**Rice serving machine on a wheeled stand**

**Who and why**
- Canteens and rice-bowl shops dish rice by hand at the rush. Portions vary, and one person does nothing else.
- We need a free-standing machine that keeps cooked rice hot, loosens it and drops a weighed portion into a bowl.

**Output**
- Holds 11.5 kg of cooked rice (about 0.6 kg/l) at 65 °C or more in a 20 °C room
- Ten portions of 250 g a minute, each within 10 g
- At least six preset portions, one press each
- Takes bowls 65 to 80 mm tall and senses that one is there

**Place and size**
- Fits a gap 550 mm wide and 900 mm deep, with the lid open and the castors turned any way
- Bowl stands 600 to 800 mm above the floor; rice goes in no higher than 1,300 mm
- Machine and stand together: 50 kg empty at most

**Loads**
- 120 N on the stand's shelf, 15 N on the weighing surface, a 50 N push on the open lid

**Power**
- 100 V, 50/60 Hz, 440 W at most, from a detachable cord with an IEC 60320 C13 connector

**Hygiene and safety**
- Everything that touches rice comes off without tools and is washed in a sink
- Drives stop when a part that guards them is taken off
- No finger reaches mains wiring from outside

**Business**
- 1,500 a year
- Works cost of US$2,200 with the stand; tooling is written off over 7,500 machines
- We build commercial kitchen equipment. Assembly is by hand at benches, with no lifting gear.

## Design

**What has to fit under 1,300 mm**

11.5 kg at 0.6 kg/l is about 19 l of rice, and it has to sit above everything that doses it. Ten portions a minute leaves 6 s for each. Besides the 113 N of rice, the load cases are a jammed feed, 120 N on the shelf, 15 N on the scale and 50 N on the open lid.

Cooked rice sticks and bridges, so a gate under a hopper will not dose it. Something must push it, and something must break the lumps. I stack, from the bottom: bowl, shutter, claw roller, feed, hopper. The bowl stands 709 mm above the floor, the shutter's pivots are at 889, the roller and feed at about 969, and the hopper's mouth is at 1,155.

**One screw or two**

A single screw that moves as much per turn as two of 66 mm, with the same 30 mm core and 50 mm lead, needs 88 mm diameter. With hopper walls at 45°, its narrower mouth and taller flight add about 45 mm of height. That would still fit, but rice bridges more readily over a narrow mouth. I take two screws, 72 mm apart and turning against each other.

Each turn of the pair sweeps 2 × π/4 × (66² − 30²) × 44 mm = 0.24 l. At 0.6 kg/l and two-thirds full that is about 96 g, so 250 g takes 2.6 turns. A 60 rpm gearmotor through 36 and 48 teeth gives 45 rpm, or 3.5 s.

The motor's 5 N m becomes 6.7 N m at the screws, 3.3 each. I estimate the need at 3, which must be tested. At the motor's 6.5 N m peak, one jammed screw can see 8.7 N m. The drive stub is weakest at its keyseat, where 12 mm is cut to about 9.5: 16 × 8,700 / (π × 9.5³) = 52 MPa. With a notch factor of 3 on the full 12 mm it is 77, still under the 120 or so at which 303 stainless yields in shear.

The screws are acetal, turned from bar. Their square flanks would lock in a two-part mould, and each hand would need its own tool. One socket is a 14 mm square and the other a 17 mm hexagon, so they cannot be swapped. An O-ring holds each screw until a hand pulls it off.

**Breaking lumps and letting go**

A 72 mm claw roller turns across the screws' tips at 250 rpm. Its 0.6 N m motor sits outside the food space and drives it by belt and gears, with 0.72 N m at the roller. The roller drops into open cradles, and its gear rolls into mesh on the way.

The shutter could be one flap. From its pivot it would have to reach 120 mm across the outlet, and would swing down to 769 mm, only 60 mm above the bowl's seat. Two leaves reach 85 mm and pass at 804, which leaves 95 mm for an 80 mm bowl. One worm gearmotor turns both through a crank and two links; it is self-locking, so the rice cannot open them.

The closed leaves hold about 0.37 l, or 220 g, so a full portion falls in two drops. The second one corrects the weight.

**Weighing the bowl, not the hopper**

Finding 10 g in a full hopper, with screws pushing on it, is hopeless. I weigh the bowl on a 10 kg single-point load cell, under a tray that lifts off. An overload screw stands 0.8 mm under the cell's free end. An infrared sensor behind a smoked window looks across the bay 57 mm above the bowl's seat, so it sees a 65 mm bowl.

**Heat that stays behind at the sink**

A heater on the hopper would need a plug at every wash. Instead a welded, lagged aluminium tub surrounds the rice path from hopper to chute, with a 300 W mat on its outside. Hopper, trough, chute and roller lift out of it. It also keeps steam away from motors and wiring, and drains into the bay.

With the tub at 85 °C, and an estimated 2.7 W/K into the rice against 0.5 W/K out to the room, the rice settles near 75 °C. A 95 °C thermostat and a thermal fuse stand in series with the mat.

**Where tooling money goes**

Written off over 7,500 machines, moulds pay where a shape is curved or has many features: the PP food pieces, and the ABS lid, front cover, surround and platform. They get draft and walls of mostly 2 to 3.5 mm. Chassis and flat outer panels are laser-cut stainless sheet, folded where they need it, with no tool of their own: 2 mm for the chassis, 1 mm for side and rear panels. One extruded post profile serves both rear corners. Only the rim earns a press tool, because it is a drawn frame round the hopper's mouth.

The gearbox is milled from aluminium plate, its bearing seats cut in one set-up so that the centres hold. Its gears are hobbed in C45 and run in grease. Motors, bearings, seals, load cell, power supply, castors and grips are bought.

The stand is two folded sheets welded to four 30 mm tubes. Its top has edges 25 mm deep, since the machine's rear feet stand 120 mm ahead of the rear legs. Full and loaded, machine and stand weigh about 70 kg. On an uneven floor two opposite castors can carry nearly all of it, 35 kg each, against a rating of 50.

**Wiring and guarding**

All motors are fixed, so no cable crosses a moving joint. Magnets in the inner lid, hopper and shutter frame close three reed switches in series with the drivers' relay. Taking off any one cuts the drives. Screws and roller run only while the shutter reads shut. The head plate's rear wall reaches across the bay and round the power switch, between fingers and mains tabs.

**Building and opening it**

Base, uprights and electrics come first, then the head plate with its shutter drive. Gearbox, bulkhead, tub and roller drive are joined on the bench, where a straight driver reaches every screw, and are lowered in by hand as one unit. Plugs are reached through holes in the uprights. Panels, rim, food pieces and lid follow. All this is done on a raised board, with holes for the studs under the feet and for a driver at the screws that enter the base from below. Then two people lift the machine, about 35 kg, on to the stand, and four nuts go on from below.

The hinge brackets are screwed through the rear panel, so the lid must come off before that panel does. I accept that for a plain rear.

**Check against the brief**

- 11.5 kg: to be tested. It fits only when heaped right up under the inner lid.
- 65 °C: to be tested; 75 °C is a hand sum.
- Ten a minute: to be tested. Feeding 3.5 s, four shutter strokes 0.8 s and settling twice for 0.5 s make 5.3 s, which leaves 0.7 s to change the bowl. That is too short for a hand, so a press of the key must feed the first drop on to the shut leaves during the change, and they may open only once the new bowl is sensed and its empty weight has settled, which takes another 0.5 s. The first 220 g take 3.1 s of the feeding; the other 2.7 s follow the change, which leaves 3.3 s for it.
- Within 10 g: to be tested.
- Presets: met, eight.
- Bowls: height met, with 95 mm of room. Sensing through the smoked window is to be tested. The tray's step stops a 60 mm foot about 30 mm forward of the leaves' middle, so where rice lands in a small bowl must be tested.
- Gap: met. Castors with their brake pedals swing to 487 mm wide. From the front cover to the lid open at 105° is about 770 mm, and the castors swing within that.
- Heights: met. The bowl stands at 709 mm; the hopper's handles top out at 1,171.
- Mass: met by estimate as drawn, 43 to 45 kg. What the model still lacks must fit in the 5 kg left.
- Shelf, 120 N: to be tested.
- Scale, 15 N: to be tested. The base bows under a full machine and uses up part of the 0.8 mm overload gap.
- Lid, 50 N: missed sideways, otherwise to be tested. At the free edge it makes 26 N m, and the hinges' stops have a lever of only 12 mm. At 1.65 m up, the push also tips the machine back with 83 N m. Gearbox and open lid are both toward the rear: with the stand under the machine's middle, the 45 kg would lie about 185 mm ahead of rear wheels turned forward, and hold only 82. So the stand sits 80 mm further back. By hand sum that makes 248 mm and 109 N m, and still about 100 with the food pieces at the sink. Forward, with the lid shut, it holds about 109 too. Sideways, the wheels on one side can turn inward to 154 mm from the middle, where the 45 kg hold only about 68. So 50 N against the side of the open lid can tip the empty machine, and how to hold it that way has to be worked out.
- Power: to be tested. At rated currents the heater's 300 W and 89 W at 24 V, through a supply of about 85% efficiency, make 405 W. With the feed and roller motors both at their current limits in a jam it would be about 440 W, with no margin. So the control must switch the mat off while a motor is at its limit, which would leave about 140 W in such a jam.
- Cord: met, a C14 inlet.
- Washing: missed at one place. Two thumb screws are the only fasteners on what lifts out, but the two shaft seals and the rims of their glands face the rice at the trough's rear end and stay in the machine, so they must be wiped there. Washable seals in the trough's rear wall must keep rice off them; their drag on the screws has to be tested.
- Drives stop: missed. Taking off the inner lid, the hopper or the shutter frame cuts them. The screwed outer panels have no switch, which is a miss; those over a drive need one in the reeds' loop. The outlet has no bars, so the shutter interlock is all that keeps a hand from a turning roller, and there is no emergency stop button. Its sensor reads only the crank, so it still reads shut when the frame is put back without the leaves. A separate switch for each leaf must also stop screws and roller, and a stop button must open the drivers' relay. Where switches and button sit, and how their leads reach the loop, has to be worked out.
- Mains: to be tested with a finger probe.
- Cost: not costed, so US$2,200 isn't shown. Parts, labour and the tooling's share have to be priced before release. Untooled sheet, bar-turned screws and the shared post serve it.

One more weak spot: the machine stands high on rubber feet, and could slide off the stand if it only rested there. So each foot has a second M6 stud, which goes through the stand's top to a nut set with threadlocker. Rolling over a sill with a full hopper needs a tilt test.

The model that follows doesn't yet have the washable seals, the stop button, the switches for panels and leaves and a hold against a sideways push on the open lid. They hold up its release.

design.py (build123d, millimetres) builds the pieces and their assembly, and ends with product, the parts list, where each made piece names the folder of its shop programs. Part 1 of 4:

FILE: design.py
"""Rice serving robot on its stand: heated hopper, two feed screws, a fluffing roller, a two-leaf shutter and a scale."""

import functools
import math

from build123d import *


LEFT, RIGHT, FRONT, BACK, DOWN, UP = (-1, 0, 0), (1, 0, 0), (0, -1, 0), (0, 1, 0), (0, 0, -1), (0, 0, 1)
SIDES = (-1, 1)
WALL, THIN_WALL, DRAFT = 3, 2.5, 1  # ABS shells, polypropylene food pieces, degrees
PLATE, SKIN = 2, 1  # chassis sheet, outer panels
CLEAR, CORED_HOLE = {3: 3.4, 4: 4.5, 5: 5.5, 6: 6.6}, 5  # clearance holes
CLINCH = {3: (4.2, 6.3, 1.5), 4: (5.4, 7.9, 2)}  # self-clinching nuts: hole, body and height
LOCK_NUT = {3: (5.5, 4), 4: (7, 5)}  # ISO 10511: across flats and height
INTERFERENCE = 0.006  # a k5 journal in its bearing

# Stand
STAND_W, STAND_D, STAND_H, STAND_T, STAND_EDGE = 400, 600, 660, 1.5, 25
STAND_Y = 80  # the stand's middle lies behind the machine's, against a push on the open lid
LEG_X, LEG_Y, LEG_Z, LEG_D, LEG_WALL = 180, 280, 100, 30, 1.5
SHELF_Z, SHELF_EDGE = 302, 20
INSERT_STEPS = [(28, 3), (26.8, 17)]  # turned pieces are lists of diameter and length
STEM, WHEEL_D, WHEEL_W, TRAIL = 12, 60, 20, 26
CASTOR_H = LEG_Z - INSERT_STEPS[0][1]
CASTOR_TURNS = (180, 20, 220, 280)

# Outside of the body
HALF, SKIRT_Z, PLATFORM_Z, PLINTH_Z, HEAD_Z = 183.5, 668, 697, 706, 942
RIM_Z, RIM_TOP, RIM_T, LID_Z, TOP_Z, LID_BLEND = 1132, 1152, 1.2, 1155, 1222, 6
NOSE_Y, BROW_Y, LIP_Y, SEAM_Y, POST_Y, REAR_Y, CORNER_R = -298, -243, -222, -120, 247, 272, 14
BAY_Y, KNEE_Y, KNEE_Z, CHEEK_R = -10, 45, 772, 30
TUCK_Z = RIM_Z + 8  # panels and posts end inside the rim's skirt
OVERHANG = (KNEE_Y - SEAM_Y) / (HEAD_Z - KNEE_Z)
HOOD_X, HOOD_Z, LIP_Z, MOUTH_Y = 135, 876, 930, -180
WINDOW_XS, WINDOW_Z, PANE_T, THROAT_X, THROAT_Z = (-56, 131), 745, 2, 86, 846
GRIP_Y, GRIP_Z, GRIP_W, GRIP_H = 95.5, 958, 100, 41
SWITCH_X, SWITCH_Z, SWITCH_CUT = -140, 848, (22, 19.2)

# Key panel, across and up its face
PANEL_Z, PANEL_LEAN, PANEL_W, PANEL_H, PANEL_SUNK = 1088, 28, 268, 82, 3
KEY_PLATE_T, OVERLAY_T, MEMBRANE_T, OVAL_KEY, SQUARE_KEY = 2, 0.5, 0.2, (20, 25), 15
KEY_SWITCH, KEY_PLUNGER, KEY_SWITCH_H, KEY_TRAVEL = (6, 6.6, 3.4), (3.3, 1.9), 4.3, 0.25  # Omron B3S-1000
KEY_POST, KEY_FLOAT, KEY_LEG_GAP = 8, 0.2, 0.7  # float and gap take the switch's scatter in height and stroke
PRESET_PITCH, PRESET_V = 29, -23.5
PRESETS = [((k - 3.5) * PRESET_PITCH, PRESET_V) for k in range(8)]
OVAL_KEYS = [*PRESETS, (-103, 14.5)]
SQUARE_KEYS = [(82.5, 25), (82.5, 4.5), (103, 25), (103, 4.5)]
KEY_LAMP_V, MODE_LAMPS, STATE_LAMPS = 9, [(20, 24.5), (20, 14.5), (20, 4.5)], [(-69.5, 22.5), (-69.5, 7)]
DISPLAY_AT, DISPLAY_SIZE, STATE_SIZE = (-15.5, 15), (52, 21), (34, 8)
KEY_BOARD, BOARD_T = (238, 62), 1.6
KEY_POSTS = [(u, -6) for u in (-114, -58, 0, 58)] + [(114.5, -9), (62, 24)]

# Tray and scale
TRAY_HALF, TRAY_FRONT, TRAY_Z, TRAY_SKIRT_Z, TRAY_APRON_X, UPSTAND_Y, UPSTAND_Z, UPSTAND_T = 181, -262, 716, 703, 108, -38, 760, 3.2
DISH_X, DISH_Y, DISH_DEPTH, DISH_STEP, HAIRLINE, HAIRLINE_YS = 57, -122, 7, 14, (0.8, 0.3), (-160, -185)
TRAY_RIBS, TENON, LOAD_PLATE = [(100, 170, -68), (152, 140, -195)], 16, (324, 190)  # a rib's x and length, and the y of its tenon
DROP_Y, CELL_Y, CELL, CELL_HOLES, SCALE_T = -145, -95, (30, 130, 22), (15, 106), 3
OVERLOAD_GAP = 0.8  # under the cell's free end: it takes the cell's stroke and the bow of the base

# Chassis
BASE_Z, BASE_FRONT, BASE_EDGE, UPRIGHT_X, FOOT_X, FOOT_YS = 670, -215, 20, 172, 135, (-180, 240)
FLOOR_Z, FRAME_X, FRAME_TOP = BASE_Z + PLATE, UPRIGHT_X + PLATE, RIM_TOP - RIM_T
FRAME_FRONT, FRAME_REAR, BULKHEAD_Y, BULKHEAD_ZS = 22, 268, 206, (822, 1148)
HAND_HOLE, HAND_HOLES_AT = (130, 80), {-1: (125, 862), 1: (140, 740)}  # to the heater's tabs and the main board's plugs
HEAD_WALL_X, HEAD_WALL_Y, DECK_X, DECK_Z, SHUTTER_WALL_Y, BRIDGE_Z = 148, -214, 108, 926, -82, 756
SWITCH_NOTCH = (28, 40)  # in the shutter wall, about the middle of the power switch
HINGE_X, HINGE_Y, HINGE_Z, HINGE_W, HINGE_T, LEAF_W, HINGE_PIN, LID_OPEN = 146, 284, 1142, 45, 2.5, 36, 6, 105
LEAF_HOLES, NUT_PLATE_T, PIN_HALF, PIN_GROOVE = (26, 44), 4, 26, (5, HINGE_W / 2 + 0.2, HINGE_W / 2 + 0.95)

# Feed: screws along Y, driven through the gearbox behind the bulkhead
SCREW_X, SCREW_Z, SCREW_TIP_Y, SCREW_END_Y = 36, 969, -105, 184
SCREW_D, SCREW_CORE, SCREW_LEAD, FLIGHT, SCREW_JOURNAL = 66, 30, 50, 6, (12, 11)
LEFT_DRIVE, RIGHT_DRIVE, DRIVE_L, DRIVE_PLAY = (4, 14), (6, 17), 20, 0.1  # flats and the size across them: a screw fits only its own stub
SOCKET, SOCKET_FLATS, CHIP_ROOM = (12.1, 35), DRIVE_L + 1, 3  # width and depth of the pilot's hole
SOCKET_VENT, SOCKET_VENT_Z = 2.5, SOCKET[1] - 1.5  # lets out the air and wash water ahead of the stub's O-ring
SCREW_L = SCREW_END_Y - SCREW_TIP_Y
TROUGH_R, TROUGH_TOP, TROUGH_REAR, TROUGH_HOLE, TROUGH_BOSS, SADDLE_Y, SADDLE_BORE = 38, 1008, 190, 40.8, 5, -96, 12.5
TROUGH_Z, RIDGE_Z = SCREW_Z - TROUGH_R, SCREW_Z - 18
HOPPER_ROWS = [(1005, 70, -103, 185, 8), (1012, 71, -104, 186, 9), (1091, 150, -192.5, 193.5, 39), (1154.5, 151.5, -194, 195, 40.5)]  # z, half width, front, rear, radius
HOPPER_TOP, HOPPER_FLANGE, RIM_GAP = HOPPER_ROWS[-1][0], 9, 2  # the gap takes moulding scatter and the hot hopper's growth
HANDLE_XS, HANDLE_L, HANDLE_Z = (165, 176.5), 90, 1168
GASKET_T, GASKET_Z, INNER_LID_Z, INNER_LID_TOP, INNER_LID_T, RIPPLE, DRIP_LIP = 1.5, HOPPER_TOP - 0.4, 1157, 1198, 2, 45, 12
GASKET_GROOVE, GASKET_PINCH = 4, 0.2
PEG_STEPS, PEG_LEAD, PEG_GROMMET = [(7, 3), (5, 5), (9, 2), (5, 8)], 1, (8, 5, 11, 1.5)  # a grommet is hole, bore, flange and its height
MODULE, BACKLASH, SCREW_TEETH, PINION_TEETH, GEAR_FACE, GEAR_HUB = 1.5, 0.12, 48, 36, 12, (26, 10)
SHAFT, COVER_T, GEAR_ROOM, HOUSING_T, MOTOR_SUNK = 12, 18, 25, 37, 10
BEARING_6804, BEARING_6001, BEARING_608, RING_RELIEF = (20, 23.8, 32, 7), (12, 17.1, 28, 8), (8, 12.5, 22, 7), 22  # seats are H7
END_FLOAT = 0.5  # one seat of each pair is this much deeper, so that the screws cannot clamp through the balls
SEAL, SEAL_LAND, GLAND_D, GLAND_BORE, GLAND_GROMMET = (30, 7), 19.9, 40, 21, (50, 40, 56, 2)  # DIN 3760 on 20 h11
GLAND_STEPS, GLAND_RING, GLAND_GROOVE = [(GLAND_D, BULKHEAD_Y + PLATE - SCREW_END_Y - 1), (SEAL[0] + 0.06, 9)], 5, (36.8, 3.4)
PINION_FLAT, STUB_PILOT, STUB_RING, STUB_KEY = 5.02, 13, 4.5, 88  # from the stub's nose
STUB_NOSE = BULKHEAD_Y + PLATE - SCREW_END_Y + DRIVE_L + STUB_PILOT
KEY, KEY_SEAT, KEY_WAY, RING_GROOVE, ROLLER_PIN, DOWEL, DOWEL_HOLE, SHAFT_FLAT = (4, 16), 2.5, 1.8, (9.6, 2), 3, 6, 11, 3
STUB_STEPS = [  # the bearing slips over the seal's land, and the seal's lip over the flats
    (SHAFT, STUB_PILOT), (19, DRIVE_L), (SEAL_LAND, STUB_NOSE - STUB_PILOT - DRIVE_L + COVER_T - BEARING_6804[3], 1.5),
    (BEARING_6804[0] + INTERFERENCE, BEARING_6804[3], 0.5), (23, 2), (SHAFT + INTERFERENCE, 31),
]
IDLER_STEPS = [(SHAFT + INTERFERENCE, 8), (16, 12), (MODULE * (PINION_TEETH + 2), GEAR_FACE), (16, 1), (SHAFT + INTERFERENCE, 8)]
STUBS_AT = [(-SCREW_X, 0), (SCREW_X, 0)]  # across and down from the screws
IDLER_AT = (SCREW_X, MODULE * (SCREW_TEETH + PINION_TEETH) / 2)
PINION_AT = (0, IDLER_AT[1] + math.sqrt((MODULE * PINION_TEETH) ** 2 - SCREW_X**2))
GEARBOX_OUTLINE = [(x, y, 15) for x, y in ((-86, -50), (86, -50), (86, 85), (30, 145), (-30, 145), (-86, 30))]
GEARBOX_BOLTS, GEARBOX_DOWELS = [(-76, -40), (76, -40), (77, 45), (-62, 50), (42, 115), (-36, 110)], [(0, -40), (-25, 62)]
GEAR_POCKETS = [(at, 78) for at in STUBS_AT] + [(IDLER_AT, 60), (PINION_AT, 60)]
FEED_MOTOR = dict(d=56, gear=61.5, can_d=52, can=92, shaft=12, out=32, flat=25, boss=32, boss_h=4, circle=44, thread=5, deep=10)
ROLLER_MOTOR = dict(d=36, gear=33, can_d=35.8, can=57, shaft=8, out=20, flat=15, boss=22, boss_h=2.5, circle=28, thread=3, deep=7)

# Roller along X, driven by a belt and a gear pair
ROLLER_Y, ROLLER_Z, ROLLER_D, DRUM_D, ROLLER_HALF = -148, 968, 72, 20, 71.8
CLAW_PAIRS, CLAW_PITCH, CLAW_ROOT, CLAW_TIP = 16, 9, (15, 4.4), (5, 2.4)
ROLLER_HEX, HEX_HALF, JOURNAL = 12, 69, 10
ROLLER_ENDS, BUSH_X, BUSH_STEPS, BUSH_BORE = (-90, 108), 72.3, [(22, 2), (16, 10), (22, 3)], 10.1
CRADLE_X, CRADLE_YS, FORK_X, HOOD_T, HOOD_EARS = 82, (-194, -124), 111.5, 3.5, {-1: (-94, -170), 1: (94, -108)}
ROLLER_TEETH, JACK_TEETH, ROLLER_FACE, ROLLER_HUB = 36, 30, 10, (20, 10)
JACK_Y = ROLLER_Y + MODULE * (ROLLER_TEETH + JACK_TEETH) / 2
JACK_STEPS = [(BEARING_608[0] + INTERFERENCE, 30), (11, 7), (BEARING_608[0] + INTERFERENCE, 33)]
JACK_FLAT, JACK_HOUSING_STEPS, JACK_BORE, JACK_CIRCLE = 20, [(44, 6), (28, 17)], 18, 36
PILLAR, PILLARS_AT, PULLEY_GAP, BELT_FALL, JACK_GROMMET = 16, [(33, 0), (55, 36), (-8, 36)], 5.5, 42, (35, 28, 41, 2)
BELT_PITCH, BELT_TEETH, PULLEY_TEETH = 3, 117, 30
BELT_CENTRES = (BELT_TEETH - PULLEY_TEETH) * BELT_PITCH / 2
CHUTE_X, CHUTE_FRONT, CHUTE_REAR, CHUTE_ZS = 78, -191, SCREW_TIP_Y - 1, (897, 926, 1008)

# Shutter
PIVOT_X, PIVOT_Z, OUTLET_Y, OUTLET_X, OUTLET_ZS, OUTLET_RIB_X = 64, 889, -192, 107, (830, 860, 920), 55
EAR_PATH, EAR_ZS = [(105, -195), (132, -195), (143, -184), (143.5, -174)], (874, 913)
SNAP_X, SNAP_Y, SNAP_W, SNAP_T, SNAP_FREE, SNAP_BARB, RAIL_Z = 116, SHUTTER_WALL_Y + PLATE + 2, 10, 4, 47, 2, 899  # 6 N on, 15 N off
CUP_Y, CUP_R, CUP_L, LEAF_HUB, LEAF_HUB_Y, LEAF_SOCKET, SHUTTER_OPEN = -139, 56, 100, 17, -85.5, 26, 50
LEAF_BORE, LEAF_SQUARE, LEAF_FLAT, LEAF_RING, LEAF_PIN = 12.1, 9, 19, 22.5, 5  # from the shaft's nose
LEAF_VENT, LEAF_VENT_RISE = 2.5, 2.5
LEAF_BUSH, LEVER_BUSH = (12, 14, 6, 20), (8, 10, 5.5, 15)  # bore, seat, length and flange
SHUTTER_STEPS, CRANK_STEPS, CRANK_BORE, MAGNET_HOLE = [(11.96, LEAF_SOCKET + 6.7), (15, 17.8), (11, 11.8), (7.96, 7)], [(52, 4), (22, 8)], 8, 6.1
CRANK_R, CRANK_Y, LEVER_T, LINK_T, LINK_EYE, BRACKET_Y, WORM_TURN, MAGNET_TURN = 20, -61, 4, 5, 5.1, -46, 25, 205
WORM_HOLES = [(x, y) for x in (-35, 13) for y in (-15, 15)]
CROSS_LINK = round(math.sqrt(PIVOT_X**2 - (2 * CRANK_R) ** 2))
CRANK_TURNS = (-90 + SHUTTER_OPEN / 2, math.degrees(math.acos(2 * CRANK_R / PIVOT_X)) + SHUTTER_OPEN / 2)

# Heated well: a closed tub round the whole rice path, which drains past the chute into the bay
WELL_X, WELL_WING, WELL_YS, WELL_KNEE, WELL_GAP, RIM_SEAL_T = 116, 41, (-199, 200), 1051, 6, 5
WELL_Z, WELL_TOP = TROUGH_Z - PLATE, FRAME_TOP - 0.7 * RIM_SEAL_T
HEATER_YS, HEATER_FLOOR_Y, HEATER_LEAD_Y, HEATER_T, PROBE_X, PROBE_Y, PROBE_WINDOW = (-180, 185), -25, 105, 1, 72, 150, (52, 44)
LAGGING_T, END_LAGGING_T, LAGGING_STRIP, LAGGING_PITCH = 10, 5, 50, (HEATER_YS[1] - HEATER_FLOOR_Y) / 2

# Electrics
MAIN_BOARD, MAIN_BOARD_AT, MAIN_POST = (150, 100), (75, 108), 10
MAIN_POSTS = [(x, y) for x in (-70, 0, 70) for y in (-45, 45)]
SUPPLY_AT, SUPPLY_HOLES = (41.5, 213.5), [(x, y) for x in (-58.5, 58.5) for y in (-38.5, 38.5)]
FILTER_AT, FILTER_HOLES, RELAY_AT, RELAY_HOLES = (-112, 105), [(-29, 0), (29, 0)], (-40, 112), [(0, -23.8), (0, 23.8)]
INLET_X, INLET_Z, INLET_CUT, EARTHS_AT = -108, 705, (27.5, 32), [(-138, 170), (-75, 252)]  # IEC 60320 C14
BOWL_SENSOR_AT, HALL_T, HALL_PITCH, LUG_STACK, LOCK_WASHER = (0, 766), 4, 8, 1.4, {3: 0.4, 4: 0.5}
GROMMET_AT, CABLE_GROMMET = (131, 1030), (25, 19, 30, 2)
MAGNET, MAGNET_XS, MAGNET_Y, MAGNET_CUP, CAP_D, CAP_T = (10, 5), (0, 55), -213, (16, 5.2), 13, 1
REED_OFFSET, REED_PITCH, REED_T = 9, 14, 3  # a reed closes beside a magnet's axis, not on it
FRAME_MAGNET_AT, FRAME_REED_AT = (90, 908), (94.5, -172)


# ---------------------------------------------------------------- features


def tan(degrees):
    return math.tan(math.radians(degrees))


def polar(radius, degrees):
    return radius * math.cos(math.radians(degrees)), radius * math.sin(math.radians(degrees))


def aim(point, way):
    """A place whose Z axis points the given way."""
    return Plane(origin=point, x_dir=BACK if way[0] else RIGHT, z_dir=way).location


def both_sides(half):
    """Closes the right half of an outline with its mirror image."""
    return [*half, *[(-p[0], *p[1:]) for p in reversed(half) if p[0]]]


class Outline(BaseSketchObject):
    """A polygon of (x, y) or (x, y, corner radius)."""

    def __init__(self, *points, mode=Mode.ADD):
        if sum(a[0] * b[1] - b[0] * a[1] for a, b in zip(points, points[1:] + points[:1])) < 0:
            points = points[::-1]
        face = Face(Wire.make_polygon([p[:2] for p in points]))
        for x, y, radius in (p for p in points if len(p) == 3):
            face = face.fillet_2d(radius, [face.vertices().sort_by_distance((x, y, 0))[0]])
        super().__init__(face, mode=mode)


class Folded(Outline):
    """The section of a sheet that lies to the left of a path, bent at each of its corners."""

    def __init__(self, path, thickness, radius):
        path = [Vector(p) for p in path]
        ways = [(b - a).normalized() for a, b in zip(path, path[1:])]
        near, far = [], []
        for p, a, b in zip(path, ways[:1] + ways, ways + ways[-1:]):
            q, turn = p + Vector(-a.Y - b.Y, a.X + b.X) * (thickness / (1 + a.dot(b))), a.cross(b).Z
            near.append((p.X, p.Y, radius + thickness * (turn > 0))[: 2 + (a != b)])
            far.append((q.X, q.Y, radius + thickness * (turn < 0))[: 2 + (a != b)])
        super().__init__(*near, *reversed(far))


class Teeth(BaseSketchObject):
    """A 20 degree involute spur gear with a tooth on X."""

    def __init__(self, count):
        pitch = MODULE * count / 2
        base, root, tip = pitch * math.cos(math.radians(20)), pitch - 1.25 * MODULE, pitch + MODULE

        def half_tooth(r):
            involute = [math.tan(a) - a for a in (math.acos(base / pitch), math.acos(min(base / r, 1)))]
            return math.degrees((math.pi * MODULE / 2 - BACKLASH) / (2 * pitch) + involute[0] - involute[1])

        def point(r, tooth, side):
            return polar(r, 360 * tooth / count + side * half_tooth(r))

        start, edges = pitch - 0.85 * MODULE, []
        for k in range(count):
            for side in SIDES:
                edges.append(Edge.make_line(point(root, k, side), point(start, k, side)))
                edges.append(Edge.make_three_point_arc(*(point(r, k, side) for r in (start, pitch, tip))))
            edges.append(Edge.make_line(point(tip, k, -1), point(tip, k, 1)))
            edges.append(Edge.make_line(point(root, k, 1), point(root, k + 1, -1)))
        super().__init__(Face(Wire(edges)))


def block(xs, ys, zs, mode=Mode.ADD):
    with Locations(tuple(sum(span) / 2 for span in (xs, ys, zs))):
        Box(*(abs(b - a) for a, b in (xs, ys, zs)), mode=mode)


def rod(d, z0, z1, mode=Mode.ADD):
    with Locations((0, 0, (z0 + z1) / 2)):
        Cylinder(d / 2, abs(z1 - z0), mode=mode)


def holes(places, d, depth=12):
    """A hole under each screw's head."""
    with Locations(*places):
        rod(d, -depth, 0.5, Mode.SUBTRACT)


def clinch_holes(seats, thread):
    holes(seats, CLINCH[thread][0], PLATE + 0.5)


def stud_holes(studs, thread):
    holes([place * Pos(0, 0, PLATE) for place in studs], thread, PLATE + 0.5)


def stepped(steps, lead=0.5):
    """Radius and height along a turned piece, with a lead-in chamfer at each end; a step's third size is a ramp up to it."""
    points, z = [], 0
    for d, length, *ramp in steps:
        points += [(d / 2, z + sum(ramp)), (d / 2, z + length)]
        z += length
    first, last = points[0][0], points[-1][0]
    return [(first - lead, 0), (first, lead), *points[1:-1], (last, z - lead), (last - lead, z)]


def turned(steps, bore=0, lead=0.5):
    profile = stepped(steps, lead)
    with BuildSketch(Plane.XZ) as half:
        Outline((bore / 2, 0), *profile, (bore / 2, profile[-1][1]))
    revolve(half.sketch, Axis.Z)


def ring_groove(z, d, width):
    with Locations((0, 0, z)):
        Cylinder(d, width, mode=Mode.SUBTRACT)
        Cylinder(d / 2, width)


def flats(count, across, *radius):
    """The corners of a drive square or hexagon with a flat on X."""
    return [(*polar(across / 2 / math.cos(math.pi / count), 360 * (k + 0.5) / count), *radius) for k in range(count)]


def milled_flats(count, across, z0, z1):
    with BuildSketch(Plane.XY.offset(z0)) as scrap:
        Circle(across)
        Outline(*flats(count, across), mode=Mode.SUBTRACT)
    extrude(scrap.sketch, z1 - z0, mode=Mode.SUBTRACT)


def drop_slot(y, width, xs):
    """A round-bottomed slot at the roller's height, which widens upward."""
    with BuildSketch(Plane.YZ.offset(min(xs))) as slot:
        with Locations((y, ROLLER_Z)):
            Circle(width / 2)
            Outline(*both_sides([(width / 2, 0), (width / 2 + 1, 45)]))
    extrude(slot.sketch, max(xs) - min(xs), mode=Mode.SUBTRACT)


def flange(start, end, out, rise, height, t=PLATE):
    """Bends a flange on to a sheet that ends two thicknesses short of the outside corner from start to end."""
    run = Vector(end) - Vector(start)
    with BuildSketch(Plane(origin=start, x_dir=out, z_dir=Vector(out).cross(Vector(rise)))) as section:
        Folded([(-2.5 * t, 0), (0, 0), (0, height)], t, t)
    extrude(section.sketch, run.length, dir=run.normalized())


def faceted(facets, inset=0, radius=0):
    """The solid behind facets of (point, outward normal), with its edges rounded."""
    with BuildPart() as solid:
        with Locations((0, 0, HEAD_Z)):
            Box(900, 900, 900)
        for point, normal in facets:
            split(bisect_by=Plane(origin=point, z_dir=normal).offset(-(radius or inset)), keep=Keep.BOTTOM)
        if radius:
            offset(amount=radius - inset, kind=Kind.ARC)
    return solid.part


def paired(*facets):
    return [((s * p[0], *p[1:]), (s * n[0], *n[1:])) for p, n in facets for s in SIDES]


def tapered(rows, inset=0):
    """A body through level rows of z, half width, front, rear and corner radius."""
    with BuildPart() as body:
        for z, half, front, rear, radius in rows:
            with BuildSketch(Plane.XY.offset(z)):
                with Locations((0, (front + rear) / 2)):
                    RectangleRounded(2 * (half - inset), rear - front - 2 * inset, radius - inset)
        loft(ruled=True)
    return body.part


def bosses(screws, within, sheet, length=45, radius=4):
    """A cored boss for each thread-forming screw or peg, from the sheet under its head to the wall."""
    with BuildPart() as tubes:
        with Locations(*[place * Pos(0, 0, -sheet - length / 2) for place in screws]):
            Cone(radius + length * tan(0.6), radius, length)
            Cone(1.75 - length * tan(0.55), 1.75, length, mode=Mode.SUBTRACT)
        add(within, mode=Mode.INTERSECT)
    add(tubes.part)


def about(datum, part):
    """The piece with its own origin at the datum."""
    with BuildPart() as piece:
        add(datum.inverse() * part)
    return piece.part


def meshed(turn, teeth, mate, way):
    """How far a gear of mate teeth is turned when it lies that way from its driver."""
    return way + 180 + 180 / mate - (turn - way) * teeth / mate


def bay_y(z):
    """The sloping face of the bay at a height."""
    return BAY_Y - OVERHANG * (z - KNEE_Z)


# ---------------------------------------------------------------- datums and fastener places

ON_BASE, ON_HEAD, ON_RIM = Pos(0, 0, BASE_Z), Pos(0, SEAM_Y, HEAD_Z), Pos(0, 0, RIM_TOP)
ON_TRAY, ON_SCREWS, ON_ROLLER = Pos(0, DROP_Y, TRAY_Z), Pos(0, 0, SCREW_Z), Pos(0, ROLLER_Y, ROLLER_Z)
ON_SHUTTER, ON_BAY = Pos(0, SHUTTER_WALL_Y, PIVOT_Z), Pos(0, BAY_Y, KNEE_Z)
PANEL = Location((0, BROW_Y - (RIM_Z - PANEL_Z) * tan(PANEL_LEAN), PANEL_Z), (90 - PANEL_LEAN, 0, 0)) * Pos(0, 0, -PANEL_SUNK)
GEARBOX = aim((0, BULKHEAD_Y + PLATE, SCREW_Z), BACK)
BELT_DRIVE = aim((WELL_X + PILLAR, JACK_Y, ROLLER_Z), RIGHT) * Rot(0, 0, -BELT_FALL)
WORM = aim((0, BRACKET_Y, PIVOT_Z), FRONT) * Rot(0, 0, WORM_TURN)
HALL = aim((-19, BRACKET_Y - PLATE, PIVOT_Z), FRONT)
SWITCH = aim((SWITCH_X, bay_y(SWITCH_Z), SWITCH_Z), (0, -1, -OVERHANG))
THERMOSTAT = aim((-PROBE_X, PROBE_Y, WELL_Z), DOWN) * Rot(0, 0, 90)
MAGNETS = [Pos(x, MAGNET_Y, z) for x, z in zip(MAGNET_XS, (INNER_LID_Z + INNER_LID_T, HOPPER_TOP))] + [aim((FRAME_MAGNET_AT[0], OUTLET_Y, FRAME_MAGNET_AT[1]), BACK)]
LEGS = [(x * LEG_X, STAND_Y + y * LEG_Y) for x in SIDES for y in SIDES]
HINGES = [Pos(s * HINGE_X, HINGE_Y, HINGE_Z) for s in SIDES]
HINGE_LEAVES = [place * Rot(DRAFT, 0, 0) for place in HINGES]
LOAD_PLATE_Z = FLOOR_Z + CELL[2] + 2 * SCALE_T
FLANGE_X = UPRIGHT_X - 10

FOOT_NUTS = [aim((s * FOOT_X, y, FLOOR_Z), UP) for s in SIDES for y in FOOT_YS]
STAND_NUTS = [place * aim((0, 0, STAND_H - STAND_T - FLOOR_Z), DOWN) for place in FOOT_NUTS]
UPRIGHT_SCREWS = [aim((s * FLANGE_X, y, BASE_Z), DOWN) for s in SIDES for y in (-195, -80, 30, 255)]
SIDE_SCREWS = [aim((s * FLANGE_X, y, BASE_Z - SKIN), DOWN) for s in SIDES for y in (75, 210)]
PLATFORM_SCREWS = [aim((s * 105, y, BASE_Z), DOWN) for s in SIDES for y in (-203, -40)]
HEAD_SCREWS = [aim((s * FRAME_X, SHUTTER_WALL_Y + 14, z), (s, 0, 0)) for s in SIDES for z in (884, 904)]
BULKHEAD_SCREWS = [aim((s * FRAME_X, BULKHEAD_Y + 12, z), (s, 0, 0)) for s in SIDES for z in (835, 980, 1125)]
BRIDGE_SCREWS = [aim((s * FLANGE_X, FRAME_FRONT + 2 * PLATE, BRIDGE_Z), BACK) for s in SIDES]
SURROUND_SCREWS = [aim((s * 160, y + PLATE, z), BACK) for s in SIDES for y, z in ((FRAME_FRONT, 725), (SHUTTER_WALL_Y, 886))]
COVER_SCREWS = [aim((s * x, HEAD_WALL_Y + PLATE, z), BACK) for s in SIDES for x, z in ((129, 1108), (95, 962))]
WELL_STUDS = [aim((s * x, WELL_YS[1] - PLATE, z), BACK) for x, z in ((102, 950), (135, 1120)) for s in SIDES]
DECK_STUDS = [Pos(s * 96.5, y, DECK_Z - PLATE) for s in SIDES for y in (-186, -134)]
PILLAR_STUDS = [BELT_DRIVE * Pos(u, v, -PILLAR - PLATE) for u, v in PILLARS_AT]
HOOD_SCREWS = [Pos(*HOOD_EARS[s], CHUTE_ZS[2] + HOOD_T) for s in SIDES]
RIM_SCREWS = [aim((s * x, y, RIM_TOP), UP) for s in SIDES for x, y in ((110, -223), (FLANGE_X, 240))]
REAR_SCREWS = [aim((s * HINGE_X, REAR_Y, z), BACK) for s in SIDES for z in (708, 904)]
BRACKET_SCREWS = [aim((s * HINGE_X, REAR_Y + HINGE_T, z), BACK) for s in SIDES for z in (1100, 1116)]
LEAF_SCREWS = [place * aim((0, REAR_Y + HINGE_T - HINGE_Y, z), BACK) for place in HINGE_LEAVES for z in LEAF_HOLES]
LID_PEGS = [aim((s * 2 * RIPPLE, y, INNER_LID_TOP - INNER_LID_T), DOWN) for s in SIDES for y in (-70, 140)]
SHUTTER_SCREWS = [aim((s * 93, SHUTTER_WALL_Y + 2 * PLATE, z), BACK) for s in SIDES for z in (866, 908)]
WORM_SCREWS = [WORM * Pos(x, y, PLATE + LOCK_WASHER[4]) for x, y in WORM_HOLES]
HALL_STUDS = [HALL * Pos(0, s * HALL_PITCH / 2, -PLATE) for s in SIDES]
GEARBOX_SCREWS = [GEARBOX * aim((x, y, -PLATE), DOWN) for x, y in GEARBOX_BOLTS[:4]]
HOUSING_SCREWS = [GEARBOX * Pos(x, y, COVER_T + HOUSING_T) for x, y in GEARBOX_BOLTS]
FEED_MOTOR_HOLES = [Pos(PINION_AT) * Pos(polar(FEED_MOTOR["circle"] / 2, 45 + 90 * k)) for k in range(4)]
ROLLER_MOTOR_HOLES = [Pos(BELT_CENTRES, 0) * Pos(polar(ROLLER_MOTOR["circle"] / 2, 45 + 90 * k)) for k in range(4)]
JACK_HOLES = [Pos(polar(JACK_CIRCLE / 2, 60 + 120 * k)) for k in range(3)]
CELL_SCREWS = [aim((s * CELL_HOLES[0] / 2, CELL_Y + CELL_HOLES[1] / 2, BASE_Z), DOWN) for s in SIDES]
LOAD_SCREWS = [aim((s * CELL_HOLES[0] / 2, CELL_Y - CELL_HOLES[1] / 2, LOAD_PLATE_Z + SCALE_T), UP) for s in SIDES]
OVERLOAD_SCREWS = [aim((0, CELL_Y - CELL[1] / 2 + 5, FLOOR_Z + SCALE_T - OVERLOAD_GAP - 8), DOWN)]
SUPPLY_SCREWS = [Pos(SUPPLY_AT) * aim((x, y, BASE_Z - LOCK_WASHER[3]), DOWN) for x, y in SUPPLY_HOLES]
FILTER_SCREWS = [Pos(FILTER_AT) * Pos(x, y, FLOOR_Z + 1) for x, y in FILTER_HOLES]
RELAY_SCREWS = [Pos(RELAY_AT) * Pos(x, y, FLOOR_Z + 3) for x, y in RELAY_HOLES]
EARTH_SCREWS = [Pos(x, y, FLOOR_Z + LUG_STACK) for x, y in EARTHS_AT]
BOND_STUDS, BOND_SCREWS = [aim((-100, PROBE_Y, TROUGH_Z), DOWN)], [aim((-140, BULKHEAD_Y - LUG_STACK, 900), FRONT)]
BOARD_POSTS = [Pos(MAIN_BOARD_AT) * Pos(x, y, BASE_Z) for x, y in MAIN_POSTS]
REED_SCREWS = [aim((x + REED_OFFSET + s * REED_PITCH / 2, HEAD_WALL_Y - REED_T, FRAME_TOP - 13), FRONT) for x in MAGNET_XS for s in SIDES]
REED_STUDS = [aim((FRAME_REED_AT[0] + s * REED_PITCH / 2, FRAME_REED_AT[1], DECK_Z), DOWN) for s in SIDES]
SENSOR_SCREWS = [aim((BOWL_SENSOR_AT[0] + s * 11, FRAME_FRONT + 2 * PLATE, BOWL_SENSOR_AT[1]), BACK) for s in SIDES]
PROBE_STUDS = [THERMOSTAT * Pos(s * 12, 0, -PLATE) for s in SIDES] + [aim((PROBE_X, PROBE_Y, TROUGH_Z), DOWN)]
PANEL_STOPS = [aim((s * UPRIGHT_X, y, z), (s, 0, 0)) for s in SIDES for y, z in ((-105, 985), (60, 750))]


def behind(screws, stack):
    """The seat of a clinch nut behind the chassis sheet, on which each screw clamps a stack of this thickness."""
    return [place * aim((0, 0, -stack - PLATE), DOWN) for place in screws]


BASE_NUTS = [*behind(FILTER_SCREWS, 1), *behind(RELAY_SCREWS, 3), *behind(EARTH_SCREWS, LUG_STACK), Pos(0, OVERLOAD_SCREWS[0].position.Y, FLOOR_Z)]
UPRIGHT_NUTS = [
    *behind(UPRIGHT_SCREWS + BRIDGE_SCREWS, PLATE), *behind(SIDE_SCREWS, PLATE + SKIN), *behind(RIM_SCREWS[1::2], RIM_T),
    *behind(REAR_SCREWS, SKIN + WALL), *behind(BRACKET_SCREWS, HINGE_T + SKIN + WALL),
]
HEAD_NUTS, REED_NUTS = behind(HEAD_SCREWS + SHUTTER_SCREWS, PLATE) + behind(RIM_SCREWS[::2], RIM_T), behind(REED_SCREWS, REED_T)
BULKHEAD_NUTS, CRADLE_NUTS = behind(BULKHEAD_SCREWS, PLATE) + behind(BOND_SCREWS, LUG_STACK), behind(HOOD_SCREWS, HOOD_T)


# ---------------------------------------------------------------- stand


def pan(width, depth, edge, corner):
    """A level sheet under z = 0, folded down on four sides to within a gap of each corner."""
    x, y = width / 2, depth / 2
    block((2 * STAND_T - x, x - 2 * STAND_T), (2 * STAND_T - y, y - 2 * STAND_T), (-STAND_T, 0))
    for s in SIDES:
        flange((s * x, corner - y, 0), (s * x, y - corner, 0), (s, 0, 0), DOWN, edge, STAND_T)
        flange((corner - x, s * y, 0), (x - corner, s * y, 0), (0, s, 0), DOWN, edge, STAND_T)


def make_stand_top():
    with BuildPart() as top:
        pan(STAND_W, STAND_D, STAND_EDGE, 2 * STAND_T + 0.5)
        holes([Pos(0, -STAND_Y, -STAND_H) * place for place in STAND_NUTS], CLEAR[6])
    return top.part


def make_shelf():
    with BuildPart() as shelf:
        pan(2 * LEG_X, 2 * LEG_Y, SHELF_EDGE, LEG_D / 2 + 0.2)
        with GridLocations(2 * LEG_X, 2 * LEG_Y, 2, 2):
            Hole(LEG_D / 2 + 0.1)
    return shelf.part


def make_leg():
    with BuildPart() as leg:
        with BuildSketch():
            Circle(LEG_D / 2)
            Circle(LEG_D / 2 - LEG_WALL, mode=Mode.SUBTRACT)
        extrude(amount=STAND_H - STAND_T - LEG_Z)
    return leg.part


def make_leg_insert():
    with BuildPart() as insert:
        turned(INSERT_STEPS, STEM)
    return insert.part


# ---------------------------------------------------------------- outer shells


def bowed(half, front, rear, radius, zs, edge, inset):
    """A drafted slab with a bowed front, round front corners and a rounded top edge."""
    with BuildPart() as slab:
        with BuildSketch(Plane.XY.offset(zs[0] - inset)) as plan:
            with BuildLine():
                x, y = half - inset, front + inset
                bow = ThreePointArc((-90, y + 4.5), (0, y), (90, y + 4.5))
                for s in SIDES:
                    TangentArc(bow @ (s > 0), (s * x, y + 19), tangent=bow % (s > 0) * s)
                Polyline((x, y + 19), (x, rear), (-x, rear), (-x, y + 19))
            make_face()
            fillet(plan.vertices().group_by(Axis.Y)[1], radius - inset)
        extrude(amount=zs[1] - zs[0], taper=DRAFT)
        fillet(slab.faces().sort_by(Axis.Z)[-1].edges(), edge - inset)
    return slab.part


def cheek_plan(inset, rear):
    """The level section of the bay's back wall and cheeks."""
    return both_sides([(HALF - inset - (KNEE_Y - BAY_Y) * tan(DRAFT), BAY_Y + inset, CHEEK_R - inset), (HALF - inset + (rear - KNEE_Y) * tan(DRAFT), rear)])


def platform_body(inset):
    with BuildPart() as body:
        add(bowed(HALF, -267, KNEE_Y + 30, 52, (SKIRT_Z, PLATFORM_Z), 7, inset))
        with BuildSketch(Plane.XY.offset(PLATFORM_Z - 10)):  # plinth under the surround
            Outline(*both_sides([(HALF - 0.7 - inset, BAY_Y - 0.3 + inset, CHEEK_R - inset), (HALF - 0.7 - inset, KNEE_Y + 15)]))
        extrude(amount=30, taper=DRAFT)
    return body.part


def platform_limits():
    """The room under the surround and in front of the side panels."""
    return faceted([((0, 0, PLINTH_Z - 0.2), UP), ((0, KNEE_Y - 0.3, SKIRT_Z), (0, 1, tan(DRAFT)))])


def make_platform():
    with BuildPart() as platform:
        add(platform_body(0))
        add(platform_body(WALL), mode=Mode.SUBTRACT)
        add(platform_limits(), mode=Mode.INTERSECT)
        bosses(PLATFORM_SCREWS, platform_body(WALL / 2), PLATE)
        with BuildSketch(Plane.XY.offset(PLATFORM_Z)):  # a kerb against spills, and stops under the load plate
            with Locations((0, CELL_Y)):
                RectangleRounded(CELL[0] + 10, CELL[1] + 12, 5)
            with Locations((0, DROP_Y)), GridLocations(2 * TRAY_RIBS[0][0], 150, 2, 2):
                Circle(3)
        extrude(amount=1.5)
        with BuildSketch(Plane.XY.offset(PLATFORM_Z)):  # the load cell stands in this window
            with Locations((0, CELL_Y)):
                RectangleRounded(CELL[0] + 6, CELL[1] + 8, 3)
        extrude(amount=WALL, both=True, mode=Mode.SUBTRACT)
    return about(ON_BASE, platform.part)


def tray_body(inset):
    top, step_y = TRAY_Z - inset, DISH_Y - DISH_STEP + inset
    with BuildPart() as body:
        block((-STAND_W, STAND_W), (TRAY_FRONT - 50, KNEE_Y), (BASE_Z, top))
        with BuildSketch(Plane.XY.offset(top + 1)):  # dish with blended edges
            Outline(*both_sides([(DISH_X + inset, TRAY_FRONT - 30, 10), (DISH_X + inset, DISH_Y + inset, 10 + inset)]))
        extrude(amount=-DISH_DEPTH - 1, taper=15, mode=Mode.SUBTRACT)
        fillet(body.faces().filter_by(Plane.XY).sort_by(Axis.Z)[1].edges(), 2.5 + inset)
        fillet(body.faces().sort_by(Axis.Z)[-1].inner_wires()[0].edges(), 3 - inset)
        with BuildSketch(Plane.YZ):  # the bowl's foot stops at the step
            Outline((step_y - 2.3, top - DISH_DEPTH - 1), (step_y - 1.1, top - DISH_DEPTH / 2, 3 - inset), (0, top - DISH_DEPTH / 2), (0, top - DISH_DEPTH - 1))
        extrude(amount=DISH_X + 5, both=True)
        add(bowed(TRAY_HALF, TRAY_FRONT, 0, 52, (TRAY_SKIRT_Z - 4, TRAY_Z), 4, inset), mode=Mode.INTERSECT)
    return body.part


def make_tray():
    slope, back = tan(0.7), UPSTAND_Y + UPSTAND_T
    with BuildPart() as tray:
        add(tray_body(0))
        add(tray_body(THIN_WALL), mode=Mode.SUBTRACT)
        split(bisect_by=Plane(origin=(0, back, TRAY_Z - THIN_WALL), z_dir=(0, 1, slope)), keep=Keep.BOTTOM)
        for s in SIDES:  # the skirt hangs lower in front of the dish
            block((s * TRAY_APRON_X, s * HALF), (TRAY_FRONT, 0), (PLATFORM_Z, TRAY_SKIRT_Z), Mode.SUBTRACT)
        with BuildSketch(Plane.XY.offset(TRAY_Z - THIN_WALL)):
            Outline(*both_sides([(TRAY_HALF - 1, UPSTAND_Y), (TRAY_HALF - 1, back)]))
        extrude(amount=UPSTAND_Z - TRAY_Z + THIN_WALL, taper=0.7)
        fillet(tray.edges().group_by(Axis.Z)[-1].filter_by(Axis.Y), 6)
        with BuildSketch(Plane.YZ):  # cove at the upstand's foot
            Outline((UPSTAND_Y - 4, TRAY_Z), (UPSTAND_Y + 0.1, TRAY_Z, 3), (UPSTAND_Y + 0.3, TRAY_Z + 4), (UPSTAND_Y + 2, TRAY_Z - 1))
        extrude(amount=TRAY_HALF - 5, both=True)
        width, height = HAIRLINE  # lines on which the bowl is centred
        floor = TRAY_Z - DISH_DEPTH
        block((-width / 2, width / 2), (TRAY_FRONT + 4, DISH_Y - DISH_STEP - 4), (floor, floor + height))
        for y in HAIRLINE_YS:
            block((6 - DISH_X, DISH_X - 6), (y - width / 2, y + width / 2), (floor, floor + height))
        for x, length, tenon_y in TRAY_RIBS:  # ribs on the load plate; the tenons fit one way, and the rear ones stay in if the tray is rocked
            with BuildSketch(Plane.XY.offset(TRAY_Z - THIN_WALL)):
                with Locations((0, DROP_Y)), GridLocations(2 * x, 0, 2, 1):
                    Rectangle(2, length + 1)
            extrude(amount=LOAD_PLATE_Z + SCALE_T - TRAY_Z + THIN_WALL, taper=DRAFT)
            with Locations(*[(s * x, tenon_y, LOAD_PLATE_Z + SCALE_T / 2) for s in SIDES]):
                Box(1.6, TENON, SCALE_T)
    return about(ON_TRAY, tray.part)


@functools.cache
def surround_body(inset):
    knee, slope = KNEE_Z + 0.4 * inset, tan(0.6)
    with BuildPart() as body:
        with BuildSketch(Plane.XY.offset(knee)) as section:
            Outline(*cheek_plan(inset, KNEE_Y + 10 + inset))
        extrude(amount=PLINTH_Z - inset - knee)
        extrude(section.sketch, (HEAD_Z + inset - knee) * math.hypot(1, OVERHANG), dir=Vector(0, -OVERHANG, 1).normalized())
        hood = [((0, LIP_Y, 0), FRONT), ((0, SEAM_Y, HEAD_Z), (0, -slope, 1)), ((0, bay_y(HOOD_Z), HOOD_Z - 2 * inset), (0, -slope, -1))]
        add(faceted([*hood, *paired(((HOOD_X, SEAM_Y, 0), (1, -slope, 0))), ((0, BAY_Y + 20, KNEE_Z), (0, 1, OVERHANG))], inset))
    return body.part


def window_pane():
    """Smoked pane on the inside of the bay, through which the bowl sensor looks."""
    knee, top = (BAY_Y + WALL, KNEE_Z + 0.4 * WALL), HOOD_Z - 2
    with BuildPart() as pane:
        with BuildSketch(Plane.YZ.offset(WINDOW_XS[0] - 7)):
            Folded([(knee[0] - OVERHANG * (top - knee[1]), top), knee, (knee[0], WINDOW_Z - 7)], PANE_T, 16)
        extrude(amount=WINDOW_XS[1] - WINDOW_XS[0] + 14)
        with Locations(aim((0, bay_y(THROAT_Z - 3), THROAT_Z - 3), (0, -1, -OVERHANG))):  # room for the shutter leaves
            block((-THROAT_X, THROAT_X), (0, 60), (-10, 0), Mode.SUBTRACT)
    return pane.part


def make_sensor_window():
    return about(ON_BAY, window_pane())


def behind_seam():
    """The room behind the seam between the surround and the side panels."""
    with BuildPart() as room:
        with BuildSketch(Plane.YZ):
            Outline((KNEE_Y - 0.3, BASE_Z), (KNEE_Y - 0.3, KNEE_Z), (SEAM_Y - 0.3 - 40 * OVERHANG, HEAD_Z + 40), (POST_Y, HEAD_Z + 40), (POST_Y, BASE_Z))
        extrude(amount=STAND_W, both=True)
    return room.part


def hood_mouth():
    """The opening in which the shutter frame stands."""
    with BuildPart() as mouth:
        with BuildSketch(Plane.YZ):
            Outline((LIP_Y - 1, LIP_Z + 0.5), (MOUTH_Y, LIP_Z, 4), (MOUTH_Y, THROAT_Z), (LIP_Y - 1, THROAT_Z))
        extrude(amount=HOOD_X + 1, both=True)
    return mouth.part


def hood_slot():
    """The head plate and the well rise through the hood's top."""
    with BuildPart() as slot:
        with BuildSketch(Plane.XY.offset(LIP_Z + 5)):
            Outline(*both_sides([(DECK_X + 3, LIP_Y + WALL), (WELL_X + 11, WELL_YS[0] + 3), (WELL_X + 13, SEAM_Y + 10)]))
        extrude(amount=10)
    return slot.part


def make_surround():
    with BuildPart() as surround:
        add(surround_body(0))
        add(surround_body(WALL), mode=Mode.SUBTRACT)
        add(behind_seam(), mode=Mode.SUBTRACT)
        add(hood_mouth(), mode=Mode.SUBTRACT)
        add(hood_slot(), mode=Mode.SUBTRACT)
        with BuildSketch(Plane.XZ):  # window, and the throat in which the leaves swing
            left, right = WINDOW_XS
            Outline((left, WINDOW_Z, 4), (right, WINDOW_Z, 4), (right, HOOD_Z), (-THROAT_X, HOOD_Z), (-THROAT_X, THROAT_Z, 4), (left, THROAT_Z, 4))
        extrude(amount=-SEAM_Y, mode=Mode.SUBTRACT)
        add(window_pane(), mode=Mode.SUBTRACT)
        with Locations(SWITCH):
            Box(*SWITCH_CUT, 4 * WALL, mode=Mode.SUBTRACT)
        bosses(SURROUND_SCREWS, surround_body(WALL / 2), PLATE)
    return about(ON_BAY, surround.part)


def panel_outline(grow=0):
    return both_sides([(PANEL_W / 2 + 2 + grow, -PANEL_H / 2 - grow, 9 + grow), (PANEL_W / 2 - 3 + grow, PANEL_H / 2 + grow, 7 + grow)])


def scoop(side, inset):
    """The hand recess in a corner of the front cover."""
    facets = [((152, -262, 1040), (-1, 0.16, -0.07)), ((183.5, -176, 1040), (-1, 0.75, -0.02)), ((183.5, -195, 1007), (-0.85, 0.16, -1))]
    facets += [((183.5, -190, 1121), (-0.25, 0.1, 1)), ((230, 0, 0), RIGHT), ((0, -330, 0), FRONT)]
    return faceted([((side * p[0], *p[1:]), (side * n[0], *n[1:])) for p, n in facets], -inset, 6)


def creased(part, edge):
    """Whether the faces that meet in an edge stand at an angle."""
    normals = [face.normal_at(edge @ 0.5) for face in part.faces() if edge in face.edges()]
    return len(normals) == 2 and normals[0].get_angle(normals[1]) > 1


@functools.cache
def cover_body(inset):
    face = [((0, BROW_Y, RIM_Z), (0, -1, tan(PANEL_LEAN))), ((0, NOSE_Y, 1025), (0, -1, -tan(3))), ((0, LIP_Y, HEAD_Z), (0, -tan(34), -1))]
    corners = paired(((HALF, SEAM_Y, 0), (1, -tan(DRAFT), 0)), ((143, -296, 993), (1, -tan(25), tan(3.5))), ((HOOD_X, -200, HEAD_Z), (0.63, -0.55, -1)))
    ends = [((0, SEAM_Y + 30, 0), BACK), ((0, 0, RIM_Z + 30), UP), ((0, 0, HEAD_Z - 20), DOWN)]
    with BuildPart() as body:
        add(faceted(face + corners + ends, inset, CORNER_R))
        for s in SIDES:
            add(scoop(s, inset), mode=Mode.SUBTRACT)
        if not inset:
            fillet([e for e in body.edges() if creased(body.part, e)], 4)
        for depth, grow in ((0, 0.8), (20, 1.5)):  # recess for the key panel
            with BuildSketch(Plane(Pos(0, 1.1 * inset - depth, 0) * PANEL * Pos(0, 0.5))):
                Outline(*panel_outline(grow + inset))
        loft(ruled=True, mode=Mode.SUBTRACT)
    return body.part


def cover_limits():
    """The room between the side panels' seam, the rim and the surround."""
    return faceted([((0, SEAM_Y - 0.3, 0), BACK), ((0, SEAM_Y, RIM_Z - 0.1), (0, -tan(0.5), 1)), ((0, SEAM_Y, HEAD_Z + 0.1), (0, -tan(0.5), -1))])


def make_front_cover():
    with BuildPart() as cover:
        add(cover_body(0))
        add(cover_body(WALL), mode=Mode.SUBTRACT)
        add(cover_limits(), mode=Mode.INTERSECT)
        with BuildSketch(Plane(Pos(0, -1, 0) * PANEL)):  # the key board passes through here
            with Locations((0, -1.5)):
                RectangleRounded(KEY_BOARD[0] + 4, KEY_BOARD[1] + 8, 2)
        extrude(amount=8, dir=BACK, mode=Mode.SUBTRACT)
        bosses(COVER_SCREWS, cover_body(WALL / 2), PLATE)
    return about(ON_HEAD, cover.part)


def rim_body(inset, below=0):
    """The pressed rim, whose skirt leans back across the front."""
    half, rear = HALF + 1.5 - inset, REAR_Y + 1.5 - inset
    with BuildPart() as body:
        for z in (RIM_Z - below, RIM_TOP - inset):
            lean = (z - RIM_Z) * tan(15)
            with BuildSketch(Plane.XY.offset(z)):
                Outline(*both_sides([(158 - 0.58 * inset, BROW_Y - 1.5 + lean + inset, 18 - inset), (half, -198 + lean + 0.27 * inset, 40 - inset), (half, rear, CORNER_R + 1.5 - inset)]))
        loft(ruled=True)
        fillet(body.faces().sort_by(Axis.Z)[-1].edges(), 4 - inset)
    return body.part


def hopper_mouth(grow):
    _, half, front, rear, radius = HOPPER_ROWS[-1]
    return both_sides([(half + grow, front - grow, radius + grow), (half + grow, rear + grow, radius + grow)])


def make_rim():
    with BuildPart() as rim:
        add(rim_body(0))
        add(rim_body(RIM_T, 1), mode=Mode.SUBTRACT)
        with BuildSketch(Plane.XY.offset(RIM_TOP)):
            Outline(*hopper_mouth(RIM_GAP))
        extrude(amount=-2 * RIM_T, mode=Mode.SUBTRACT)
        holes(RIM_SCREWS, CLEAR[4])
    return about(ON_RIM, rim.part)

@functools.cache
def lid_body(inset):
    slope, low, high = tan(DRAFT), ((0, 0, LID_Z - 40), DOWN), ((0, 0, TOP_Z + 40), UP)
    rear = (HINGE_LEAVES[0] * Pos(0, REAR_Y - HINGE_Y, 0)).position
    crown = [((0, 0, TOP_Z), UP), ((0, -105, TOP_Z), (0, -tan(12), 1)), ((0, BROW_Y, 1179), (0, -tan(24), 1)), (tuple(rear), (0, 1, slope)), ((0, -275, 0), FRONT), low]
    crown += paired(((HALF, 0, LID_Z), (1, 0, 2 * slope)), ((HALF, -190, LID_Z), (1, -tan(30), 2 * slope)))
    brow = [((0, -232, LID_Z), (0, -1, 3 * slope)), ((0, -231, 1168), (0, -1, tan(38))), ((0, 320, 0), BACK), low, high]
    brow += paired(((HALF, -184, 1168), (1, -tan(33), tan(33))), ((230, 0, 0), RIGHT))
    nose = [((0, BROW_Y - 2, LID_Z), (0, -1, 3 * slope)), ((0, -170, 0), BACK), low, high, *paired(((79, BROW_Y - 2, LID_Z), (0.85, -1, 4 * slope)))]
    with BuildPart() as body:
        add(faceted(brow, inset, 10))
        add(faceted(nose, inset, 8))
        add(faceted(crown, inset, CORNER_R), mode=Mode.INTERSECT)
        split(bisect_by=Plane.XY.offset(LID_Z - 8))
        fillet([e for e in body.edges().filter_by_position(Axis.Z, LID_Z - 7, TOP_Z) if creased(body.part, e)], LID_BLEND)
        with BuildSketch(Plane.XY.offset(TOP_Z + 1 - inset)):  # sunk field in the top
            Outline(*both_sides([(150 + inset / 2, -85 - inset / 2, 18), (150 + inset / 2, 240 + inset / 2, 18)]))
        extrude(amount=-3, taper=45, mode=Mode.SUBTRACT)
    return body.part


def lid_holes():
    return [aim(place.position, BACK) for place in LEAF_SCREWS]


def make_lid():
    with BuildPart() as lid:
        add(lid_body(0))
        add(lid_body(WALL), mode=Mode.SUBTRACT)
        split(bisect_by=Plane.XY.offset(LID_Z))
        collar = INNER_LID_T + PEG_GROMMET[3] + PEG_STEPS[2][1]
        bosses(LID_PEGS, lid_body(WALL / 2), collar, radius=5)
        holes(LID_PEGS, PEG_STEPS[3][0] - 0.08, collar + PEG_STEPS[3][1] + 0.5)
        for x in (s * HINGE_X + k * (LEAF_W / 2 + 2) for s in SIDES for k in SIDES):  # gussets beside each hinge
            flanks = [((x + k * 1.1, 0, TOP_Z), (k, 0, -tan(0.55))) for k in SIDES]
            toe = (x, REAR_Y - 13, LID_Z + 6)
            add(faceted([*flanks, (toe, DOWN), (toe, (0, -1, -tan(30)))]) & lid_body(WALL / 2))
        holes(lid_holes(), CORED_HOLE)
    return about(ON_RIM, lid.part)


def side_panel(side):
    with BuildPart() as panel:
        with BuildSketch(Plane.YZ.offset(side * HALF)):
            low = BASE_Z + SKIN
            Outline((KNEE_Y, low), (POST_Y, low), (POST_Y, TUCK_Z), (SEAM_Y, TUCK_Z), (SEAM_Y, HEAD_Z), (KNEE_Y, KNEE_Z))
            with Locations((GRIP_Y, GRIP_Z)):
                RectangleRounded(GRIP_W - 6, GRIP_H - 6, 1, mode=Mode.SUBTRACT)
        extrude(amount=-side * SKIN)
        flange((side * HALF, KNEE_Y, BASE_Z - SKIN), (side * HALF, POST_Y - 8, BASE_Z - SKIN), DOWN, (-side, 0, 0), 30, SKIN)
        holes(SIDE_SCREWS, CLEAR[4])
    return about(ON_BASE, panel.part)


def make_left_side_panel():
    return side_panel(-1)


def make_right_side_panel():
    return side_panel(1)


def post_section():
    """Corner post with a tongue behind the side panel and a flange under the rear panel."""
    edge, tongue = HINGE_X + 14, HALF - SKIN - 0.1
    outside = [(tongue, POST_Y - 6), (tongue, POST_Y + 0.3), (HALF, POST_Y + 0.3), (HALF, REAR_Y, CORNER_R), (edge, REAR_Y), (edge, REAR_Y - SKIN), (HINGE_X - 8, REAR_Y - SKIN)]
    inside = [(HINGE_X - 8, FRAME_REAR), (HALF - WALL, FRAME_REAR, CORNER_R - WALL), (HALF - WALL, POST_Y - 6)]
    return [(p[0] - HINGE_X, p[1] - REAR_Y, *p[2:]) for p in outside + inside]


def post_holes():
    """Heights from the post's middle; they mirror, so that one post serves both corners."""
    heights = [round(place.position.Z - (SKIRT_Z + TUCK_Z) / 2) for place in REAR_SCREWS + BRACKET_SCREWS]
    return sorted({s * z for z in heights for s in SIDES})


def make_corner_post():
    with BuildPart() as post:
        with BuildSketch():
            Outline(*post_section())
        extrude(amount=(TUCK_Z - SKIRT_Z) / 2, both=True)
        holes([aim((0, 0, z), BACK) for z in post_holes()], CLEAR[4])
    return post.part


def make_rear_panel():
    with BuildPart() as panel:
        with BuildSketch(Plane.XZ.offset(-REAR_Y)):
            Outline(*both_sides([(HINGE_X + 13.7, SKIRT_Z, 2), (HINGE_X + 13.7, TUCK_Z, 2)]))
            with Locations((INLET_X, INLET_Z)):
                RectangleRounded(33, 38, 2, mode=Mode.SUBTRACT)
            with Locations((45, 755)), GridLocations(38, 10, 4, 11):  # vent
                SlotOverall(32, 4, mode=Mode.SUBTRACT)
            with Locations((0, 1060)), GridLocations(38, 10, 4, 4):  # warm air leaves here
                SlotOverall(32, 4, mode=Mode.SUBTRACT)
        extrude(amount=SKIN)
        holes(REAR_SCREWS + BRACKET_SCREWS, CLEAR[4])
    return about(ON_BASE, panel.part)


# ---------------------------------------------------------------- key panel


def panel_openings(grow):
    with Locations(*OVAL_KEYS):
        add(oval(grow), mode=Mode.SUBTRACT)
    with Locations(*SQUARE_KEYS):
        RectangleRounded(SQUARE_KEY + 2 * grow, SQUARE_KEY + 2 * grow, 2 + grow, mode=Mode.SUBTRACT)
    with Locations(DISPLAY_AT):
        RectangleRounded(*DISPLAY_SIZE, 1.5, mode=Mode.SUBTRACT)
    with Locations(*STATE_LAMPS):
        SlotOverall(*STATE_SIZE, mode=Mode.SUBTRACT)
    with Locations(*MODE_LAMPS):
        Circle(2.25, mode=Mode.SUBTRACT)


def oval(grow):
    """A preset key's outline: two flanks and two round ends."""
    (width, height), end = OVAL_KEY, 8.5
    rise, gap = height / 2 - end, width / 2 - end
    shift = (rise**2 - gap**2) / (2 * gap)
    x, y = polar(end + grow, math.degrees(math.atan2(rise, shift)))
    with BuildSketch() as shape:
        with BuildLine():
            for s in SIDES:
                ThreePointArc((s * x, -rise - y), (s * (width / 2 + grow), 0), (s * x, rise + y))
                ThreePointArc((-x, s * (rise + y)), (0, s * (height / 2 + grow)), (x, s * (rise + y)))
        make_face()
    return shape.sketch


def square(grow):
    with BuildSketch() as shape:
        RectangleRounded(SQUARE_KEY + 2 * grow, SQUARE_KEY + 2 * grow, 2 + grow)
    return shape.sketch


def make_key_plate():
    with BuildPart() as plate:
        with BuildSketch():
            Outline(*panel_outline())
            panel_openings(1.6)
            with Locations(*KEY_POSTS):
                Circle(2.1, mode=Mode.SUBTRACT)
        extrude(amount=KEY_PLATE_T)
    return plate.part


def make_overlay():
    with BuildPart() as overlay:
        with BuildSketch():
            Outline(*panel_outline())
            panel_openings(0.15)
        extrude(amount=OVERLAY_T)
    return overlay.part


def make_membrane():
    """The clear, unbroken face of the panel: keys, lamps and display are worked and seen through it."""
    with BuildPart() as film:
        with BuildSketch():
            Outline(*panel_outline())
        extrude(amount=MEMBRANE_T)
    return film.part


def key_cap(shape):
    """A pad under the membrane. Its stem stands on the switch, which returns it; two legs limit its tilt."""
    to_board = KEY_POST - KEY_FLOAT
    extrude(shape(0), OVERLAY_T + KEY_FLOAT, dir=UP)
    extrude(shape(1.4), 1.5, dir=DOWN)
    rod(3, KEY_SWITCH_H - to_board, 0)
    leg = to_board - KEY_LEG_GAP
    with Locations(*[(s * 5, s * 5.5, -leg / 2) for s in SIDES]):
        Cone(1.2 - leg * tan(DRAFT), 1.2, leg)


def make_oval_key():
    with BuildPart() as key:
        key_cap(oval)
        with Locations((0, KEY_LAMP_V)):
            Hole(2)
    return key.part


def make_square_key():
    with BuildPart() as key:
        key_cap(square)
    return key.part


def make_display_filter():
    with BuildPart() as film:
        with BuildSketch():
            Outline((-90, 0, 2), (27, 0, 2), (27, 30, 2), (-90, 30, 2))
        extrude(amount=-OVERLAY_T)
    return film.part
